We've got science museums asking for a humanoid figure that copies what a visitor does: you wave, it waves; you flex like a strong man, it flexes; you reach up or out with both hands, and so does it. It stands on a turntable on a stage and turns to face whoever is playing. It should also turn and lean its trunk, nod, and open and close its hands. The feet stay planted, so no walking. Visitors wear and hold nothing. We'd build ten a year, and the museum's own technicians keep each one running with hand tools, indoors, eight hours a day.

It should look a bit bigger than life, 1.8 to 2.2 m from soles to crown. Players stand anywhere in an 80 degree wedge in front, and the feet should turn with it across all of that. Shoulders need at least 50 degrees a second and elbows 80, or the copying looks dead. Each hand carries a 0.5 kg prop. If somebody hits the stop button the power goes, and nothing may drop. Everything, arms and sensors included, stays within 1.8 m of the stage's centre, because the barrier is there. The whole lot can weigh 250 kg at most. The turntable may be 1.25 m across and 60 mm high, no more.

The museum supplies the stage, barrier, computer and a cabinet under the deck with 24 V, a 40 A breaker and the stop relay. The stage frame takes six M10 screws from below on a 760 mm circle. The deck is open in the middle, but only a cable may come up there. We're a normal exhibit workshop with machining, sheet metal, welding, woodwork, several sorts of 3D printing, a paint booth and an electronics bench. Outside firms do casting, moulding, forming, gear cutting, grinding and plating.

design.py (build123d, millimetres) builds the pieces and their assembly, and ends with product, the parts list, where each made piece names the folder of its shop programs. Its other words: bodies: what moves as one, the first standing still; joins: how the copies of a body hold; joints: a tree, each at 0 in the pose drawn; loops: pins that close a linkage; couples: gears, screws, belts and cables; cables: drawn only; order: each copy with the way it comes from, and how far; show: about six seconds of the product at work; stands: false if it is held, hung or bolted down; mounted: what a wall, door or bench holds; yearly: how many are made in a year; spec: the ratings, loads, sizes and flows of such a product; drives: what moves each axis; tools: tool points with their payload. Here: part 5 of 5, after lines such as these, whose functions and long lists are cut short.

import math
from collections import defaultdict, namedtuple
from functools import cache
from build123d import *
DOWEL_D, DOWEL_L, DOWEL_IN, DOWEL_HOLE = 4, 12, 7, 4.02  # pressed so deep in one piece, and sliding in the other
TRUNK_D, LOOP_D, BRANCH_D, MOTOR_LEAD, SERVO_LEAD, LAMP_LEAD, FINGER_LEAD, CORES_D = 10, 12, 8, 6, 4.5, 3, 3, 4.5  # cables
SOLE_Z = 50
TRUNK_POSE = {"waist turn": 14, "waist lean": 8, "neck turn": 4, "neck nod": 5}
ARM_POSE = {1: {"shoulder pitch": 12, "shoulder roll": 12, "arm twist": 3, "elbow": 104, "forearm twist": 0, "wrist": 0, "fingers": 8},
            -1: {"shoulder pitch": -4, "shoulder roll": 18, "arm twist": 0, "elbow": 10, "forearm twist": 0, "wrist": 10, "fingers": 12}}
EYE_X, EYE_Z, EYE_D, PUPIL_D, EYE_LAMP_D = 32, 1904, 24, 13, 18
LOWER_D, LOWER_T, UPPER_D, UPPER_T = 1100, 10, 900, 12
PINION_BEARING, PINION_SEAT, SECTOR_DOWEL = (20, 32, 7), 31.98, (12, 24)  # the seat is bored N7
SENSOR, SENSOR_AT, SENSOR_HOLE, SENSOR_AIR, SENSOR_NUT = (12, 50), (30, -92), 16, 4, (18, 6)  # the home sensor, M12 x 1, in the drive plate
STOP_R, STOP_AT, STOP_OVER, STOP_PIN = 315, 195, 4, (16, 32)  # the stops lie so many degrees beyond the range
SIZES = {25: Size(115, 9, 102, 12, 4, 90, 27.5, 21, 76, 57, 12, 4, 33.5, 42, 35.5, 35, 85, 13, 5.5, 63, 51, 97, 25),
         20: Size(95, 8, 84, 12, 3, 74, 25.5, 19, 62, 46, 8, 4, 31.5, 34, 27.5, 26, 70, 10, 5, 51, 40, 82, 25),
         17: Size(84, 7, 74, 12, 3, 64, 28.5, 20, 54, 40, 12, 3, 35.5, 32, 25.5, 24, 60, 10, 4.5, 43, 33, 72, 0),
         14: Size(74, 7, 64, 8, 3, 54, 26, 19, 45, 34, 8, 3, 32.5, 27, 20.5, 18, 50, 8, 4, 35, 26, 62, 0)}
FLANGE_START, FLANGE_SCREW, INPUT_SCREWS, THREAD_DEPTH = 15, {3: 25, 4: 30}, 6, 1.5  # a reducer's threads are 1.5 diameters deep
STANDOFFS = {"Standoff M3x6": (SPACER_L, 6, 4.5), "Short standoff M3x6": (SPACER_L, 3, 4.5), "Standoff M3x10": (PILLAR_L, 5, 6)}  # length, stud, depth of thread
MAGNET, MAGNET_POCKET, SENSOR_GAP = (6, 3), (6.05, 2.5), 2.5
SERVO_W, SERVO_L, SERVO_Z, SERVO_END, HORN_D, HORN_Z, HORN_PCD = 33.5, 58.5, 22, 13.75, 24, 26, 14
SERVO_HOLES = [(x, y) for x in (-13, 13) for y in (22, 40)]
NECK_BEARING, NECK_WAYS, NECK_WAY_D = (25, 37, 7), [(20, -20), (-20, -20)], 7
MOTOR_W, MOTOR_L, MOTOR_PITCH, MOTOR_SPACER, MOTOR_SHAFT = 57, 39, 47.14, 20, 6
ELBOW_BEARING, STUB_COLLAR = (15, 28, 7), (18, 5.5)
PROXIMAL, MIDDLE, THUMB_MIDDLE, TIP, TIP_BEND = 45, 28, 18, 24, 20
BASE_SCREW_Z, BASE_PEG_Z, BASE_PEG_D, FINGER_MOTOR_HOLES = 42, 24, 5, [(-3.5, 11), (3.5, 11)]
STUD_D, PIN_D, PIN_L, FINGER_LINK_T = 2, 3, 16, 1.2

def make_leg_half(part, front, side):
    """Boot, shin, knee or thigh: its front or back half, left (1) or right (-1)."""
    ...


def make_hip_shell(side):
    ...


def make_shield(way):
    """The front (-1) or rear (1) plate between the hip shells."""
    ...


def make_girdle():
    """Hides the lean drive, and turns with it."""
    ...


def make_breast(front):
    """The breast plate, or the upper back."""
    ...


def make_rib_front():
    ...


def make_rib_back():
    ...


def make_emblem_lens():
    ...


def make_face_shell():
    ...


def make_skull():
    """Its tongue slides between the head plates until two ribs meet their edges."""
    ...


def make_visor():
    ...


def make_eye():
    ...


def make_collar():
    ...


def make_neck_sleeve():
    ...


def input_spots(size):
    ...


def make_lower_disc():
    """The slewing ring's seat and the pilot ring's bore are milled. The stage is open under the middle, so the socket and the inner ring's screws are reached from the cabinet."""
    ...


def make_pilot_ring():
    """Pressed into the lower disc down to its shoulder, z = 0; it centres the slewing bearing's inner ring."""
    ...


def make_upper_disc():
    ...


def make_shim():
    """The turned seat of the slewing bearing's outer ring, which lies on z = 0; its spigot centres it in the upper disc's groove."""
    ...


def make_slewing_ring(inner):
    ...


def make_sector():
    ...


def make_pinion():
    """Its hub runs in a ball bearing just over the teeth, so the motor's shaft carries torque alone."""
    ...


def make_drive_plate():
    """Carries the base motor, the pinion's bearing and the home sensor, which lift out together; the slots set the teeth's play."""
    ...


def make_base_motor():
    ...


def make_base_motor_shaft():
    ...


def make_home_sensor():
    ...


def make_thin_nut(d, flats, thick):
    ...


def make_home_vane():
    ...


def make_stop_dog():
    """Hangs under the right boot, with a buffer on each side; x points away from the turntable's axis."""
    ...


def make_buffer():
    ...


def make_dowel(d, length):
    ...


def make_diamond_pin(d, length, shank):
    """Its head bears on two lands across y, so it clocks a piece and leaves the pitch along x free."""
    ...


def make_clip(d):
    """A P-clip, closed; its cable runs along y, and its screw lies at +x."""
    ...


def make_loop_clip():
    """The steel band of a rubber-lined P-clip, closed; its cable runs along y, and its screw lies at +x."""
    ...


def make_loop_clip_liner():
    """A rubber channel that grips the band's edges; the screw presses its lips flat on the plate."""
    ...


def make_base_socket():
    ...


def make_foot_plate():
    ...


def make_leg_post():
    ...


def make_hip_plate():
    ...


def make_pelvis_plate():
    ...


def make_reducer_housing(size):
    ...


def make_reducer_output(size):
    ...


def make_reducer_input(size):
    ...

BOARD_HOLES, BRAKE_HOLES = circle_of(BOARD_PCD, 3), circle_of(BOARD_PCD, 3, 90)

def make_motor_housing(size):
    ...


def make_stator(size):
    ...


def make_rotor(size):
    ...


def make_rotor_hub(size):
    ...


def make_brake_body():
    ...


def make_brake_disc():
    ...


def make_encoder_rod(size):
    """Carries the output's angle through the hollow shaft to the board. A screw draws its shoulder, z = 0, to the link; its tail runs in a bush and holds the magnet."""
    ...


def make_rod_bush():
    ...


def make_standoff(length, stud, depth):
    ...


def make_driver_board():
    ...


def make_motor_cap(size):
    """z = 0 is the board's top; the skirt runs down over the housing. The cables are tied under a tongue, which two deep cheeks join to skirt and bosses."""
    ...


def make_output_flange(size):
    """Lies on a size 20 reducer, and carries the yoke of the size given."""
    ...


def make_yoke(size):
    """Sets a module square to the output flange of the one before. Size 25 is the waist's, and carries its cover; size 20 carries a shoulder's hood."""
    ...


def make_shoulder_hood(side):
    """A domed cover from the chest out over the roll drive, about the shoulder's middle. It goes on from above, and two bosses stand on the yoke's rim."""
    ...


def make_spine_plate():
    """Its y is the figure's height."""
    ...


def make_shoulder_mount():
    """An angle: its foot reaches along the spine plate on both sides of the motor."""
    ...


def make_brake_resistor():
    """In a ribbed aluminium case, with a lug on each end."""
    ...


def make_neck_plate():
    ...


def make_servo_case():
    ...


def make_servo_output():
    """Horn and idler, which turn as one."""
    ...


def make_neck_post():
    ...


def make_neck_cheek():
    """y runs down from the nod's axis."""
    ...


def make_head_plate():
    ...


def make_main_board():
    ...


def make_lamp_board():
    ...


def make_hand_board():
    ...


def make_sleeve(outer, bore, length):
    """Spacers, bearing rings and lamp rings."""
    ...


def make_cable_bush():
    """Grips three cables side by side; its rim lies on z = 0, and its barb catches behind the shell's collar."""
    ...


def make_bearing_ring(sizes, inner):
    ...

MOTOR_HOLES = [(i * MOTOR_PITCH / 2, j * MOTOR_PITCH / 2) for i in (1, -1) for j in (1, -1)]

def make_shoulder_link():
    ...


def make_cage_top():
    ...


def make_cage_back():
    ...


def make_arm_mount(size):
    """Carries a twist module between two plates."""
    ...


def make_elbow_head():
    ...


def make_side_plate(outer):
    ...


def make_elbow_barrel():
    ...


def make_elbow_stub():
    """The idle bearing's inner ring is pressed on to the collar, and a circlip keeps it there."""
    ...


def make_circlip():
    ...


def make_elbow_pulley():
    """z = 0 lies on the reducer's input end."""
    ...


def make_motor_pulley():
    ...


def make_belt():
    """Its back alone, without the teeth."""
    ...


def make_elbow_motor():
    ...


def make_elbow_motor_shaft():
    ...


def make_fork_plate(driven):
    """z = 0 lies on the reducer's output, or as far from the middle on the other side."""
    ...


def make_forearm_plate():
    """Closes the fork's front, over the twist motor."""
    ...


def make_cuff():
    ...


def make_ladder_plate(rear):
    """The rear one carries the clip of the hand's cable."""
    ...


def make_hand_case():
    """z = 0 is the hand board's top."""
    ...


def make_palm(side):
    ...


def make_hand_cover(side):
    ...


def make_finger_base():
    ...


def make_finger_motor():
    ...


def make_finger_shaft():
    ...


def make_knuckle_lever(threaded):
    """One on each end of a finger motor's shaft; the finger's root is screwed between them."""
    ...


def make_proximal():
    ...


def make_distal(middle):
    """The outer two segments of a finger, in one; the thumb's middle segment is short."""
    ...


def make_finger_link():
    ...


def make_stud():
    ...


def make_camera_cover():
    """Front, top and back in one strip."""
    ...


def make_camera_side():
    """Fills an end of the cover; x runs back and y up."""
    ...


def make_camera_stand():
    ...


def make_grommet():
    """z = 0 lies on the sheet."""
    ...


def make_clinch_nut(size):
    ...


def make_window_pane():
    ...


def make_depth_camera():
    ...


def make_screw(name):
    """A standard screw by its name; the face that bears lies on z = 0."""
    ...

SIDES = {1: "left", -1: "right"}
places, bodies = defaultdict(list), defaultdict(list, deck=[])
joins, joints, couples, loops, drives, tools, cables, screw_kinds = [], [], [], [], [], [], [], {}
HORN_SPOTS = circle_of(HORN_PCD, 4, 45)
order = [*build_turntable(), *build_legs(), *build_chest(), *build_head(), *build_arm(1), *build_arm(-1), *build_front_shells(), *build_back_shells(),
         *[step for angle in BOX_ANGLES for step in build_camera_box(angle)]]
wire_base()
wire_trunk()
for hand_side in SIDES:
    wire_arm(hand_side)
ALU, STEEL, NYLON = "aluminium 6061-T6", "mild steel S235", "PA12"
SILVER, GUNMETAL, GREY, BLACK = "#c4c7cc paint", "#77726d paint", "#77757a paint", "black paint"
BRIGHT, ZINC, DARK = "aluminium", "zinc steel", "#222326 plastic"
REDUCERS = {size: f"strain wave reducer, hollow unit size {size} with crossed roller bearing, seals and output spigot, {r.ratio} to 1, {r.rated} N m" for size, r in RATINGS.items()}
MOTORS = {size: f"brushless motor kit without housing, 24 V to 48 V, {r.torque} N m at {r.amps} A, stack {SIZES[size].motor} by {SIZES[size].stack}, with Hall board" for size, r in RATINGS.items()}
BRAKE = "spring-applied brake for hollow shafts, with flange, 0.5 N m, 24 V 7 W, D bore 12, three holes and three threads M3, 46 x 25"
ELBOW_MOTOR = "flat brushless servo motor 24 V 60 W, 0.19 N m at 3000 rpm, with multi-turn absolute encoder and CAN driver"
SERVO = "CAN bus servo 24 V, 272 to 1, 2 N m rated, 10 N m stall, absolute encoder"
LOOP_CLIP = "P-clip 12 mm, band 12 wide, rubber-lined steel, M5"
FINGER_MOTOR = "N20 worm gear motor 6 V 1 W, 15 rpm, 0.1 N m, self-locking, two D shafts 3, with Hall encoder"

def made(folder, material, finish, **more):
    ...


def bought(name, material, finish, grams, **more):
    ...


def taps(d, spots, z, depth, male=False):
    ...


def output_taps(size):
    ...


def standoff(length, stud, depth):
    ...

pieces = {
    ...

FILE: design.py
    "Front shield": made("front_shield", NYLON, SILVER),
    "Rear shield": made("rear_shield", NYLON, SILVER, inside=BLACK),
    "Reducer 25 housing": bought(REDUCERS[25], "alloy steel", "grey steel", 1498),
    "Reducer 25 output": bought(REDUCERS[25], "bearing steel", "bright steel", 420, threads=output_taps(25)),
    "Reducer 25 input": bought(REDUCERS[25], "alloy steel", "bright steel", 130, threads=taps(3, input_spots(25), -SIZES[25].in_z, THREAD_DEPTH * 3)),
    "Stator 25": bought(MOTORS[25], "laminated steel and copper", "copper", 336),
    "Rotor 25": bought(MOTORS[25], "steel ring with neodymium magnets", "nickel", 120),
    "Motor housing 25": made("motor_housing_25", ALU, BRIGHT),
    "Rotor hub 25": made("rotor_hub_25", "aluminium 7075-T6", "aluminium"),
    "Encoder rod 25": made("encoder_rod_25", "stainless steel 303", "stainless steel"),
    "Motor cap 25": made("motor_cap_25", NYLON, DARK),
    "Reducer 20 housing": bought(REDUCERS[20], "alloy steel", "grey steel", 938),
    "Reducer 20 output": bought(REDUCERS[20], "bearing steel", "bright steel", 276, threads=output_taps(20)),
    "Reducer 20 input": bought(REDUCERS[20], "alloy steel", "bright steel", 120, threads=taps(3, input_spots(20), -SIZES[20].in_z, THREAD_DEPTH * 3)),
    "Stator 20": bought(MOTORS[20], "laminated steel and copper", "copper", 195),
    "Rotor 20": bought(MOTORS[20], "steel ring with neodymium magnets", "nickel", 72),
    "Motor housing 20": made("motor_housing_20", ALU, BRIGHT),
    "Rotor hub 20": made("rotor_hub_20", "aluminium 7075-T6", "aluminium"),
    "Encoder rod 20": made("encoder_rod_20", "stainless steel 303", "stainless steel"),
    "Motor cap 20": made("motor_cap_20", NYLON, DARK),
    "Reducer 17 housing": bought(REDUCERS[17], "alloy steel", "grey steel", 680),
    "Reducer 17 output": bought(REDUCERS[17], "bearing steel", "bright steel", 200, threads=output_taps(17)),
    "Reducer 17 input": bought(REDUCERS[17], "alloy steel", "bright steel", 100, threads=taps(3, input_spots(17), -SIZES[17].in_z, THREAD_DEPTH * 3)),
    "Stator 17": bought(MOTORS[17], "laminated steel and copper", "copper", 135),
    "Rotor 17": bought(MOTORS[17], "steel ring with neodymium magnets", "nickel", 54),
    "Motor housing 17": made("motor_housing_17", ALU, "black anodised aluminium"),
    "Rotor hub 17": made("rotor_hub_17", "aluminium 7075-T6", "aluminium"),
    "Encoder rod 17": made("encoder_rod_17", "stainless steel 303", "stainless steel"),
    "Motor cap 17": made("motor_cap_17", NYLON, DARK),
    "Reducer 14 housing": bought(REDUCERS[14], "alloy steel", "grey steel", 483),
    "Reducer 14 output": bought(REDUCERS[14], "bearing steel", "bright steel", 142, threads=output_taps(14)),
    "Reducer 14 input": bought(REDUCERS[14], "alloy steel", "bright steel", 74, threads=taps(3, input_spots(14), -SIZES[14].in_z, THREAD_DEPTH * 3)),
    "Stator 14": bought(MOTORS[14], "laminated steel and copper", "copper", 85),
    "Rotor 14": bought(MOTORS[14], "steel ring with neodymium magnets", "nickel", 33),
    "Motor housing 14": made("motor_housing_14", ALU, "black anodised aluminium"),
    "Rotor hub 14": made("rotor_hub_14", "aluminium 7075-T6", "aluminium"),
    "Encoder rod 14": made("encoder_rod_14", "stainless steel 303", "stainless steel"),
    "Motor cap 14": made("motor_cap_14", NYLON, DARK),
    "Encoder magnet": bought("neodymium disc magnet 6 x 3, magnetised across its diameter", "neodymium", "nickel", 0.6),
    "Brake body": bought(BRAKE, "mild steel S235", "zinc steel", 190, threads=taps(3, BOARD_HOLES, -25, 8)),
    "Brake disc": bought(BRAKE, "steel hub, disc with linings", "black linings", 13),
    "Rod bush": made("rod_bush", "acetal (POM)", "white plastic"),
    "Standoff M3x6": standoff(*STANDOFFS["Standoff M3x6"]),
    "Short standoff M3x6": standoff(*STANDOFFS["Short standoff M3x6"]),
    "Standoff M3x10": standoff(*STANDOFFS["Standoff M3x10"]),
    "Brake resistor": bought("wirewound resistor 10 ohm 50 W, in an aluminium case", "aluminium", "gold", 32),
    "Spacer M4x20": bought("aluminium round spacer M4 x 20, plain, outside 8", "aluminium", "aluminium", 1.9),
    "Driver board": made("driver_board", "FR4", "green"),
    "Distribution board": made("distribution_board", "FR4", "green"),
    "Hand board": made("hand_board", "FR4", "green"),
    "Lamp board": made("lamp_board", "FR4", "green"),
    "Output flange": made("output_flange", ALU, BRIGHT),
    "Yoke": made("yoke", ALU, BRIGHT),
    "Waist yoke": made("waist_yoke", ALU, BRIGHT),
    "Shoulder mount": made("shoulder_mount", ALU, BRIGHT),
    "Neck plate": made("neck_plate", ALU, BRIGHT),
    "Neck post": made("neck_post", ALU, BRIGHT),
    "Neck cheek": made("neck_cheek", ALU, BRIGHT),
    "Head plate": made("head_plate", ALU, BRIGHT),
    "Shoulder link": made("shoulder_link", ALU, BRIGHT),
    "Cage top": made("cage_top", ALU, BRIGHT),
    "Cage back": made("cage_back", ALU, BRIGHT),
    "Twist mount": made("twist_mount", ALU, BRIGHT),
    "Elbow head": made("elbow_head", ALU, BRIGHT),
    "Outer side plate": made("outer_side_plate", ALU, BRIGHT),
    "Inner side plate": made("inner_side_plate", ALU, BRIGHT),
    "Elbow barrel": made("elbow_barrel", ALU, BRIGHT),
    "Elbow pulley": made("elbow_pulley", ALU, BRIGHT),
    "Driven fork plate": made("driven_fork_plate", ALU, BRIGHT),
    "Idle fork plate": made("idle_fork_plate", ALU, BRIGHT),
    "Forearm mount": made("forearm_mount", ALU, BRIGHT),
    "Cuff": made("cuff", ALU, BRIGHT),
    "Ladder plate": made("ladder_plate", ALU, BRIGHT),
    "Spine plate": made("spine_plate", ALU, "black anodised aluminium"),
    "Elbow stub": made("elbow_stub", "stainless steel 303", "stainless steel"),
    "Neck bearing outer": {"bought": "BEARING 6805"},
    "Neck bearing inner": {"bought": "BEARING 6805"},
    "Elbow bearing outer": {"bought": "BEARING 6902"},
    "Elbow bearing inner": {"bought": "BEARING 6902"},
    "Bus servo case": bought(SERVO, "aluminium", "black anodised aluminium", 150, threads=taps(3, SERVO_HOLES, SERVO_Z, -10) + taps(3, SERVO_HOLES, -SERVO_Z, 10)),
    "Bus servo horn": bought(SERVO, "aluminium", "aluminium", 25, threads=taps(3, HORN_SPOTS, HORN_Z, -8) + taps(3, HORN_SPOTS, -HORN_Z, 8)),
    "Elbow motor": bought(ELBOW_MOTOR, "aluminium", "black paint", 412, threads=taps(4, MOTOR_HOLES, 0, 8)),
    "Elbow motor shaft": bought(ELBOW_MOTOR, "steel", "steel", 8),
    "Motor pulley": bought("timing pulley HTD 3M, 20 teeth, 9 mm belt, D bore 6", "aluminium", "aluminium", 8),
    "Elbow belt": bought("timing belt HTD 3M, 9 wide, endless, 240 long, 80 teeth", "rubber", "black rubber", 4.7, flexible=True),
    "Breast plate": made("breast_plate", NYLON, SILVER),
    "Upper back": made("upper_back", NYLON, SILVER, inside=BLACK),
    "Rib shell": made("rib_shell", NYLON, SILVER),
    "Lower back": made("lower_back", NYLON, SILVER, inside=BLACK),
    "Neck collar": made("neck_collar", NYLON, SILVER),
    "Neck sleeve": made("neck_sleeve", NYLON, SILVER),
    "Face": made("face", NYLON, SILVER),
    "Skull": made("skull", NYLON, SILVER),
    "Cable bush": bought("split cable grommet 44 with cord grip, for three cables of 12", "rubber", "black rubber", 34),
    "Emblem lens": made("emblem_lens", "resin", "#e6f59a plastic"),
    "Visor": made("visor", "resin", "#33363a plastic"),
    "Eye": made("eye", NYLON, "#dcebf5 plastic"),
    "Eye lamp": bought(f"LED ring lamp {EYE_LAMP_D} mm, 8 pixels, 5 V 0.4 W", "FR4", "black plastic", 1),
    "Hand board case": made("hand_board_case", NYLON, DARK),
    "Left palm": made("left_palm", NYLON, DARK),
    "Right palm": made("right_palm", NYLON, DARK),
    "Left hand cover": made("left_hand_cover", NYLON, DARK),
    "Right hand cover": made("right_hand_cover", NYLON, DARK),
    "Finger base": made("finger_base", NYLON, DARK),
    "Finger root": made("finger_root", NYLON, DARK),
    "Finger tip": made("finger_tip", NYLON, DARK),
    "Thumb tip": made("thumb_tip", NYLON, DARK),
    "Knuckle lever": made("knuckle_lever", "aluminium 7075-T6", "black anodised aluminium"),
    "Tapped knuckle lever": made("tapped_knuckle_lever", "aluminium 7075-T6", "black anodised aluminium"),
    "Finger link": made("finger_link", "stainless steel 304", "stainless steel"),
    "Finger motor": bought(FINGER_MOTOR, "steel and brass", "grey steel", 15, threads=[{"male": False, "d": 2, "pitch": 0.4, "from": [x, -5, z], "to": [x, -1.5, z]} for x, z in FINGER_MOTOR_HOLES]),
    "Finger motor shaft": bought(FINGER_MOTOR, "steel", "steel", 1),
    "Finger pin": bought("grooved pin ISO 8741 3 x 16, its knurled end cuts into the hole", "steel", "nickel", 1),
    "Link stud": bought("round head grooved pin ISO 8746 2 x 5", "brass", "nickel", 0.2),
    "Camera cover": made("camera_cover", "steel DC01", "white paint"),
    "Camera stand": made("camera_stand", "steel DC01", ZINC),
    "Window pane": made("window_pane", "acrylic", "black plastic"),
    "Clinch nut M4": {"bought": "CLINCH M4"},
    "Grommet": bought("rubber grommet for a 25 mm hole, 25 x 19, 2 mm panel", "rubber", "black rubber", 3, flexible=True),
    "Depth camera": bought("time-of-flight depth camera, Kinect v2 type, 12 V 15 W, USB 3", "ABS", "black plastic", 970, threads=taps(6.35, [(0, 0)], 0, 9)),
    "Pilot ring": made("pilot_ring", STEEL, "blackened steel"),
    "Waist flange": made("waist_flange", ALU, BRIGHT),
    "Rear ladder plate": made("rear_ladder_plate", ALU, BRIGHT),
    "Left shoulder hood": made("left_shoulder_hood", NYLON, SILVER),
    "Right shoulder hood": made("right_shoulder_hood", NYLON, SILVER),
    "Sector diamond pin": bought("diamond locating pin with small head 12, shank 16 p6, 24 long, hardened and ground", "alloy steel", "ground steel", 22),
    "Diamond pin 4x12": bought("diamond locating pin with small head 4, shank 5 p6, 12 long, hardened and ground", "alloy steel", "ground steel", 1.4),
    "Elbow circlip": bought("shaft circlip DIN 471 15 x 1, groove 14.3 x 1.1", "spring steel", "blackened spring steel", 0.7, flexible=True),
    "Loop clip": bought(LOOP_CLIP, ZINC, ZINC, 5.9),
    "Loop clip liner": bought(LOOP_CLIP, "rubber", "black rubber", 1.3, flexible=True),
    "Clinch nut M5": {"bought": "CLINCH M5"},
    "Camera side": made("camera_side", "steel DC01", "white paint"),
    "Forearm plate": made("forearm_plate", ALU, BRIGHT),
    **{piece: {"bought": kind} for piece, kind in screw_kinds.items()},
    "Tripod screw 6.35x9.5": bought("socket cap screw 1/4-20 x 3/8", "steel", "blackened steel", 4, threads=taps(6.35, [(0, 0)], 0, -9.5, male=True)),
}


def copies(piece, shape):
    return [place * shape for place in places[piece]]


def screw_copies(piece):
    return copies(piece, make_screw(screw_kinds[piece]))


def arms(**angles):
    move = {}
    for axis, pair in angles.items():
        axis = axis.replace("_", " ")
        for (s, side), angle in zip(SIDES.items(), pair):
            for joint in ("index", "middle finger", "ring finger", "little finger", "thumb") if axis == "fingers" else (axis,):
                move[f"{side} {joint}"] = angle - ARM_POSE[s][axis]
    return move


def trunk(base, **angles):
    return {"base turn": base, **{axis.replace("_", " "): angle - TRUNK_POSE[axis.replace("_", " ")] for axis, angle in angles.items()}}


show = [
    {"light": True, "seconds": 0.3},
    {"move": {**trunk(50, waist_turn=10, waist_lean=0, neck_turn=-5, neck_nod=12), **arms(shoulder_pitch=(10, 40), shoulder_roll=(18, 70), arm_twist=(0, 55), elbow=(25, 100), forearm_twist=(0, -50), wrist=(0, -25), fingers=(10, 0))}, "seconds": 2.5},
    {"move": {**trunk(50, waist_lean=-8, neck_turn=-30, neck_nod=-8), **arms(elbow=(40, 60), wrist=(0, 25), forearm_twist=(40, -50))}, "seconds": 1},
    {"move": {**trunk(30, waist_turn=-15, waist_lean=0, neck_turn=25, neck_nod=0), **arms(shoulder_pitch=(40, 40), shoulder_roll=(80, 80), arm_twist=(55, 55), elbow=(105, 105), forearm_twist=(0, 0), wrist=(20, 20), fingers=(75, 75))}, "seconds": 1.5},
    {"move": {**trunk(0, waist_turn=0, neck_turn=0, neck_nod=10), **arms(shoulder_pitch=(110, 70), shoulder_roll=(15, 15), arm_twist=(0, 0), elbow=(20, 30), forearm_twist=(-60, 60), wrist=(-15, -15), fingers=(5, 5))}, "seconds": 1.7},
]

if __name__ == "__main__":
    assembly = Compound(children=[
        *copies("Lower disc", make_lower_disc()),  # Lower disc
        *copies("Upper disc", make_upper_disc()),  # Upper disc

        *copies("Outer shim", make_shim()),  # Outer shim
        *copies("Pilot ring", make_pilot_ring()),  # Pilot ring
        *copies("Slewing ring outer", make_slewing_ring(inner=False)),  # Slewing ring outer
        *copies("Slewing ring inner", make_slewing_ring(inner=True)),  # Slewing ring inner
        *copies("Drive plate", make_drive_plate()),  # Drive plate
        *copies("Pinion bearing outer", make_bearing_ring(PINION_BEARING, inner=False)),  # Pinion bearing outer
        *copies("Pinion bearing inner", make_bearing_ring(PINION_BEARING, inner=True)),  # Pinion bearing inner
        *copies("Home sensor", make_home_sensor()),  # Home sensor
        *copies("Sensor nut", make_thin_nut(SENSOR[0], *SENSOR_NUT)),  # Sensor nut
        *copies("Home vane", make_home_vane()),  # Home vane
        *copies("Stop dog", make_stop_dog()),  # Stop dog
        *copies("Buffer", make_buffer()),  # Buffer
        *copies("Stop pin", make_dowel(*STOP_PIN)),  # Stop pin
        *copies("Sector dowel", make_dowel(*SECTOR_DOWEL)),  # Sector dowel
        *copies("Dowel 4x12", make_dowel(DOWEL_D, DOWEL_L)),  # Dowel 4x12
        *copies("Sector diamond pin", make_diamond_pin(*SECTOR_DOWEL, LOWER_T - 1)),  # Sector diamond pin
        *copies("Diamond pin 4x12", make_diamond_pin(DOWEL_D, DOWEL_L, DOWEL_IN)),  # Diamond pin 4x12
        *copies("Loop clip", make_loop_clip()),  # Loop clip
        *copies("Loop clip liner", make_loop_clip_liner()),  # Loop clip liner
        *copies("Cable clip 10", make_clip(TRUNK_D)),  # Cable clip 10
        *copies("Cable clip 8", make_clip(BRANCH_D)),  # Cable clip 8
        *copies("Toothed sector", make_sector()),  # Toothed sector
        *copies("Pinion", make_pinion()),  # Pinion
        *copies("Base motor", make_base_motor()),  # Base motor
        *copies("Base motor shaft", make_base_motor_shaft()),  # Base motor shaft
        *copies("Base socket", make_base_socket()),  # Base socket
        *copies("Foot plate", make_foot_plate()),  # Foot plate
        *copies("Leg post", make_leg_post()),  # Leg post
        *copies("Hip plate", make_hip_plate()),  # Hip plate
        *copies("Pelvis plate", make_pelvis_plate()),  # Pelvis plate
        *copies("Left boot front", make_leg_half("boot", front=True, side=1)),  # Left boot front
        *copies("Left boot back", make_leg_half("boot", front=False, side=1)),  # Left boot back
        *copies("Left shin front", make_leg_half("shin", front=True, side=1)),  # Left shin front
        *copies("Left shin back", make_leg_half("shin", front=False, side=1)),  # Left shin back
        *copies("Left knee front", make_leg_half("knee", front=True, side=1)),  # Left knee front
        *copies("Left knee back", make_leg_half("knee", front=False, side=1)),  # Left knee back
        *copies("Left thigh front", make_leg_half("thigh", front=True, side=1)),  # Left thigh front
        *copies("Left thigh back", make_leg_half("thigh", front=False, side=1)),  # Left thigh back
        *copies("Left hip shell", make_hip_shell(1)),  # Left hip shell
        *copies("Right boot front", make_leg_half("boot", front=True, side=-1)),  # Right boot front
        *copies("Right boot back", make_leg_half("boot", front=False, side=-1)),  # Right boot back
        *copies("Right shin front", make_leg_half("shin", front=True, side=-1)),  # Right shin front
        *copies("Right shin back", make_leg_half("shin", front=False, side=-1)),  # Right shin back
        *copies("Right knee front", make_leg_half("knee", front=True, side=-1)),  # Right knee front
        *copies("Right knee back", make_leg_half("knee", front=False, side=-1)),  # Right knee back
        *copies("Right thigh front", make_leg_half("thigh", front=True, side=-1)),  # Right thigh front
        *copies("Right thigh back", make_leg_half("thigh", front=False, side=-1)),  # Right thigh back
        *copies("Right hip shell", make_hip_shell(-1)),  # Right hip shell
        *copies("Waist cover", make_girdle()),  # Waist cover
        *copies("Front shield", make_shield(-1)),  # Front shield
        *copies("Rear shield", make_shield(1)),  # Rear shield
        *copies("Reducer 25 housing", make_reducer_housing(25)),  # Reducer 25 housing
        *copies("Reducer 25 output", make_reducer_output(25)),  # Reducer 25 output
        *copies("Reducer 25 input", make_reducer_input(25)),  # Reducer 25 input
        *copies("Stator 25", make_stator(25)),  # Stator 25
        *copies("Rotor 25", make_rotor(25)),  # Rotor 25
        *copies("Motor housing 25", make_motor_housing(25)),  # Motor housing 25
        *copies("Rotor hub 25", make_rotor_hub(25)),  # Rotor hub 25
        *copies("Encoder rod 25", make_encoder_rod(25)),  # Encoder rod 25
        *copies("Motor cap 25", make_motor_cap(25)),  # Motor cap 25
        *copies("Reducer 20 housing", make_reducer_housing(20)),  # Reducer 20 housing
        *copies("Reducer 20 output", make_reducer_output(20)),  # Reducer 20 output
        *copies("Reducer 20 input", make_reducer_input(20)),  # Reducer 20 input
        *copies("Stator 20", make_stator(20)),  # Stator 20
        *copies("Rotor 20", make_rotor(20)),  # Rotor 20
        *copies("Motor housing 20", make_motor_housing(20)),  # Motor housing 20
        *copies("Rotor hub 20", make_rotor_hub(20)),  # Rotor hub 20
        *copies("Encoder rod 20", make_encoder_rod(20)),  # Encoder rod 20
        *copies("Motor cap 20", make_motor_cap(20)),  # Motor cap 20
        *copies("Reducer 17 housing", make_reducer_housing(17)),  # Reducer 17 housing
        *copies("Reducer 17 output", make_reducer_output(17)),  # Reducer 17 output
        *copies("Reducer 17 input", make_reducer_input(17)),  # Reducer 17 input
        *copies("Stator 17", make_stator(17)),  # Stator 17
        *copies("Rotor 17", make_rotor(17)),  # Rotor 17
        *copies("Motor housing 17", make_motor_housing(17)),  # Motor housing 17
        *copies("Rotor hub 17", make_rotor_hub(17)),  # Rotor hub 17
        *copies("Encoder rod 17", make_encoder_rod(17)),  # Encoder rod 17
        *copies("Motor cap 17", make_motor_cap(17)),  # Motor cap 17
        *copies("Reducer 14 housing", make_reducer_housing(14)),  # Reducer 14 housing
        *copies("Reducer 14 output", make_reducer_output(14)),  # Reducer 14 output
        *copies("Reducer 14 input", make_reducer_input(14)),  # Reducer 14 input
        *copies("Stator 14", make_stator(14)),  # Stator 14
        *copies("Rotor 14", make_rotor(14)),  # Rotor 14
        *copies("Motor housing 14", make_motor_housing(14)),  # Motor housing 14
        *copies("Rotor hub 14", make_rotor_hub(14)),  # Rotor hub 14
        *copies("Encoder rod 14", make_encoder_rod(14)),  # Encoder rod 14
        *copies("Motor cap 14", make_motor_cap(14)),  # Motor cap 14
        *copies("Encoder magnet", make_sleeve(MAGNET[0], 0, MAGNET[1])),  # Encoder magnet
        *copies("Brake body", make_brake_body()),  # Brake body
        *copies("Brake disc", make_brake_disc()),  # Brake disc
        *copies("Rod bush", make_rod_bush()),  # Rod bush
        *copies("Standoff M3x6", make_standoff(*STANDOFFS["Standoff M3x6"])),  # Standoff M3x6
        *copies("Short standoff M3x6", make_standoff(*STANDOFFS["Short standoff M3x6"])),  # Short standoff M3x6
        *copies("Standoff M3x10", make_standoff(*STANDOFFS["Standoff M3x10"])),  # Standoff M3x10
        *copies("Brake resistor", make_brake_resistor()),  # Brake resistor
        *copies("Spacer M4x20", make_sleeve(8, 4.3, MOTOR_SPACER)),  # Spacer M4x20
        *copies("Driver board", make_driver_board()),  # Driver board
        *copies("Distribution board", make_main_board()),  # Distribution board
        *copies("Hand board", make_hand_board()),  # Hand board
        *copies("Lamp board", make_lamp_board()),  # Lamp board
        *copies("Output flange", make_output_flange(20)),  # Output flange
        *copies("Waist flange", make_output_flange(25)),  # Waist flange
        *copies("Left shoulder hood", make_shoulder_hood(1)),  # Left shoulder hood
        *copies("Right shoulder hood", make_shoulder_hood(-1)),  # Right shoulder hood
        *copies("Yoke", make_yoke(20)),  # Yoke
        *copies("Waist yoke", make_yoke(25)),  # Waist yoke
        *copies("Shoulder mount", make_shoulder_mount()),  # Shoulder mount
        *copies("Neck plate", make_neck_plate()),  # Neck plate
        *copies("Neck post", make_neck_post()),  # Neck post
        *copies("Neck cheek", make_neck_cheek()),  # Neck cheek
        *copies("Head plate", make_head_plate()),  # Head plate
        *copies("Shoulder link", make_shoulder_link()),  # Shoulder link
        *copies("Cage top", make_cage_top()),  # Cage top
        *copies("Cage back", make_cage_back()),  # Cage back
        *copies("Twist mount", make_arm_mount(17)),  # Twist mount
        *copies("Elbow head", make_elbow_head()),  # Elbow head
        *copies("Outer side plate", make_side_plate(outer=True)),  # Outer side plate
        *copies("Inner side plate", make_side_plate(outer=False)),  # Inner side plate
        *copies("Elbow barrel", make_elbow_barrel()),  # Elbow barrel
        *copies("Elbow pulley", make_elbow_pulley()),  # Elbow pulley
        *copies("Driven fork plate", make_fork_plate(driven=True)),  # Driven fork plate
        *copies("Idle fork plate", make_fork_plate(driven=False)),  # Idle fork plate
        *copies("Forearm mount", make_arm_mount(14)),  # Forearm mount
        *copies("Forearm plate", make_forearm_plate()),  # Forearm plate
        *copies("Cuff", make_cuff()),  # Cuff
        *copies("Ladder plate", make_ladder_plate(rear=False)),  # Ladder plate
        *copies("Rear ladder plate", make_ladder_plate(rear=True)),  # Rear ladder plate
        *copies("Spine plate", make_spine_plate()),  # Spine plate
        *copies("Elbow stub", make_elbow_stub()),  # Elbow stub
        *copies("Elbow circlip", make_circlip()),  # Elbow circlip
        *copies("Neck bearing outer", make_bearing_ring(NECK_BEARING, inner=False)),  # Neck bearing outer
        *copies("Neck bearing inner", make_bearing_ring(NECK_BEARING, inner=True)),  # Neck bearing inner
        *copies("Elbow bearing outer", make_bearing_ring(ELBOW_BEARING, inner=False)),  # Elbow bearing outer
        *copies("Elbow bearing inner", make_bearing_ring(ELBOW_BEARING, inner=True)),  # Elbow bearing inner
        *copies("Bus servo case", make_servo_case()),  # Bus servo case
        *copies("Bus servo horn", make_servo_output()),  # Bus servo horn
        *copies("Elbow motor", make_elbow_motor()),  # Elbow motor
        *copies("Elbow motor shaft", make_elbow_motor_shaft()),  # Elbow motor shaft
        *copies("Motor pulley", make_motor_pulley()),  # Motor pulley
        *copies("Elbow belt", make_belt()),  # Elbow belt
        *copies("Breast plate", make_breast(front=True)),  # Breast plate
        *copies("Upper back", make_breast(front=False)),  # Upper back
        *copies("Rib shell", make_rib_front()),  # Rib shell
        *copies("Lower back", make_rib_back()),  # Lower back
        *copies("Neck collar", make_collar()),  # Neck collar
        *copies("Neck sleeve", make_neck_sleeve()),  # Neck sleeve
        *copies("Face", make_face_shell()),  # Face
        *copies("Skull", make_skull()),  # Skull
        *copies("Cable bush", make_cable_bush()),  # Cable bush
        *copies("Emblem lens", make_emblem_lens()),  # Emblem lens
        *copies("Visor", make_visor()),  # Visor
        *copies("Eye", make_eye()),  # Eye
        *copies("Eye lamp", make_sleeve(EYE_LAMP_D, PUPIL_D - 3, 2.5)),  # Eye lamp
        *copies("Hand board case", make_hand_case()),  # Hand board case
        *copies("Left palm", make_palm(1)),  # Left palm
        *copies("Right palm", make_palm(-1)),  # Right palm
        *copies("Left hand cover", make_hand_cover(1)),  # Left hand cover
        *copies("Right hand cover", make_hand_cover(-1)),  # Right hand cover
        *copies("Finger base", make_finger_base()),  # Finger base
        *copies("Finger root", make_proximal()),  # Finger root
        *copies("Finger tip", make_distal(MIDDLE)),  # Finger tip
        *copies("Thumb tip", make_distal(THUMB_MIDDLE)),  # Thumb tip
        *copies("Knuckle lever", make_knuckle_lever(threaded=False)),  # Knuckle lever
        *copies("Tapped knuckle lever", make_knuckle_lever(threaded=True)),  # Tapped knuckle lever
        *copies("Finger link", make_finger_link()),  # Finger link
        *copies("Finger motor", make_finger_motor()),  # Finger motor
        *copies("Finger motor shaft", make_finger_shaft()),  # Finger motor shaft
        *copies("Finger pin", make_sleeve(PIN_D, 0, PIN_L)),  # Finger pin
        *copies("Link stud", make_stud()),  # Link stud
        *copies("Camera cover", make_camera_cover()),  # Camera cover
        *copies("Camera side", make_camera_side()),  # Camera side
        *copies("Camera stand", make_camera_stand()),  # Camera stand
        *copies("Window pane", make_window_pane()),  # Window pane
        *copies("Clinch nut M4", make_clinch_nut(4)),  # Clinch nut M4
        *copies("Clinch nut M5", make_clinch_nut(5)),  # Clinch nut M5
        *copies("Grommet", make_grommet()),  # Grommet
        *copies("Depth camera", make_depth_camera()),  # Depth camera
        *screw_copies("Button screw M3x10"),  # Button screw M3x10
        *screw_copies("Button screw M3x12"),  # Button screw M3x12
        *screw_copies("Button screw M3x30"),  # Button screw M3x30
        *screw_copies("Button screw M4x8"),  # Button screw M4x8
        *screw_copies("Button screw M4x10"),  # Button screw M4x10
        *screw_copies("Button screw M5x10"),  # Button screw M5x10
        *screw_copies("Cap screw M2x6"),  # Cap screw M2x6
        *screw_copies("Cap screw M2x16"),  # Cap screw M2x16
        *screw_copies("Cap screw M3x5"),  # Cap screw M3x5
        *screw_copies("Cap screw M3x6"),  # Cap screw M3x6
        *screw_copies("Cap screw M3x8"),  # Cap screw M3x8
        *screw_copies("Cap screw M3x12"),  # Cap screw M3x12
        *screw_copies("Cap screw M3x14"),  # Cap screw M3x14
        *screw_copies("Cap screw M3x16"),  # Cap screw M3x16
        *screw_copies("Cap screw M3x18"),  # Cap screw M3x18
        *screw_copies("Cap screw M3x20"),  # Cap screw M3x20
        *screw_copies("Cap screw M3x25"),  # Cap screw M3x25
        *screw_copies("Cap screw M4x8"),  # Cap screw M4x8
        *screw_copies("Cap screw M4x10"),  # Cap screw M4x10
        *screw_copies("Cap screw M4x12"),  # Cap screw M4x12
        *screw_copies("Cap screw M4x16"),  # Cap screw M4x16
        *screw_copies("Cap screw M4x30"),  # Cap screw M4x30
        *screw_copies("Cap screw M4x40"),  # Cap screw M4x40
        *screw_copies("Cap screw M5x12"),  # Cap screw M5x12
        *screw_copies("Cap screw M5x16"),  # Cap screw M5x16
        *screw_copies("Cap screw M5x20"),  # Cap screw M5x20
        *screw_copies("Cap screw M6x16"),  # Cap screw M6x16
        *screw_copies("Cap screw M6x20"),  # Cap screw M6x20
        *screw_copies("Cap screw M8x20"),  # Cap screw M8x20
        *screw_copies("Cap screw M8x25"),  # Cap screw M8x25
        *screw_copies("Cap screw M8x30"),  # Cap screw M8x30
        *screw_copies("Countersunk screw M4x12"),  # Countersunk screw M4x12
        *screw_copies("Countersunk screw M4x16"),  # Countersunk screw M4x16
        *screw_copies("Countersunk screw M4x20"),  # Countersunk screw M4x20
        *screw_copies("Countersunk screw M6x16"),  # Countersunk screw M6x16
        *screw_copies("Countersunk screw M8x25"),  # Countersunk screw M8x25
        *screw_copies("Set screw M5x8"),  # Set screw M5x8
        *screw_copies("Tapping screw 2.9x9.5"),  # Tapping screw 2.9x9.5
        *screw_copies("Tapping screw 2.9x13"),  # Tapping screw 2.9x13
        *screw_copies("Tapping screw 4.8x16"),  # Tapping screw 4.8x16
        *screw_copies("Tapping screw 4.8x22"),  # Tapping screw 4.8x22
        *screw_copies("Tapping screw 4.8x75"),  # Tapping screw 4.8x75
        *screw_copies("Tripod screw 6.35x9.5"),  # Tripod screw 6.35x9.5
    ])

product = {
    "name": "Motion-sensing humanoid robot",
    "yearly": 10,
    "pieces": pieces,
    "bodies": dict(bodies),
    "joins": joins,
    "joints": joints,  # the controller also keeps bent or turned hands and forearms clear of thighs, chest, head and each other
    "couples": couples,
    "loops": loops,
    "drives": drives,
    "tools": tools,
    "cables": cables,
    "order": order,
    "show": show,
    "stands": False,
    "mounted": ["Lower disc-1", "Camera stand-1", "Camera stand-2"],
    "spec": {"grams": 220000, "volts": 24, "size": [None, None, SOLE_Z + 2000]},
}
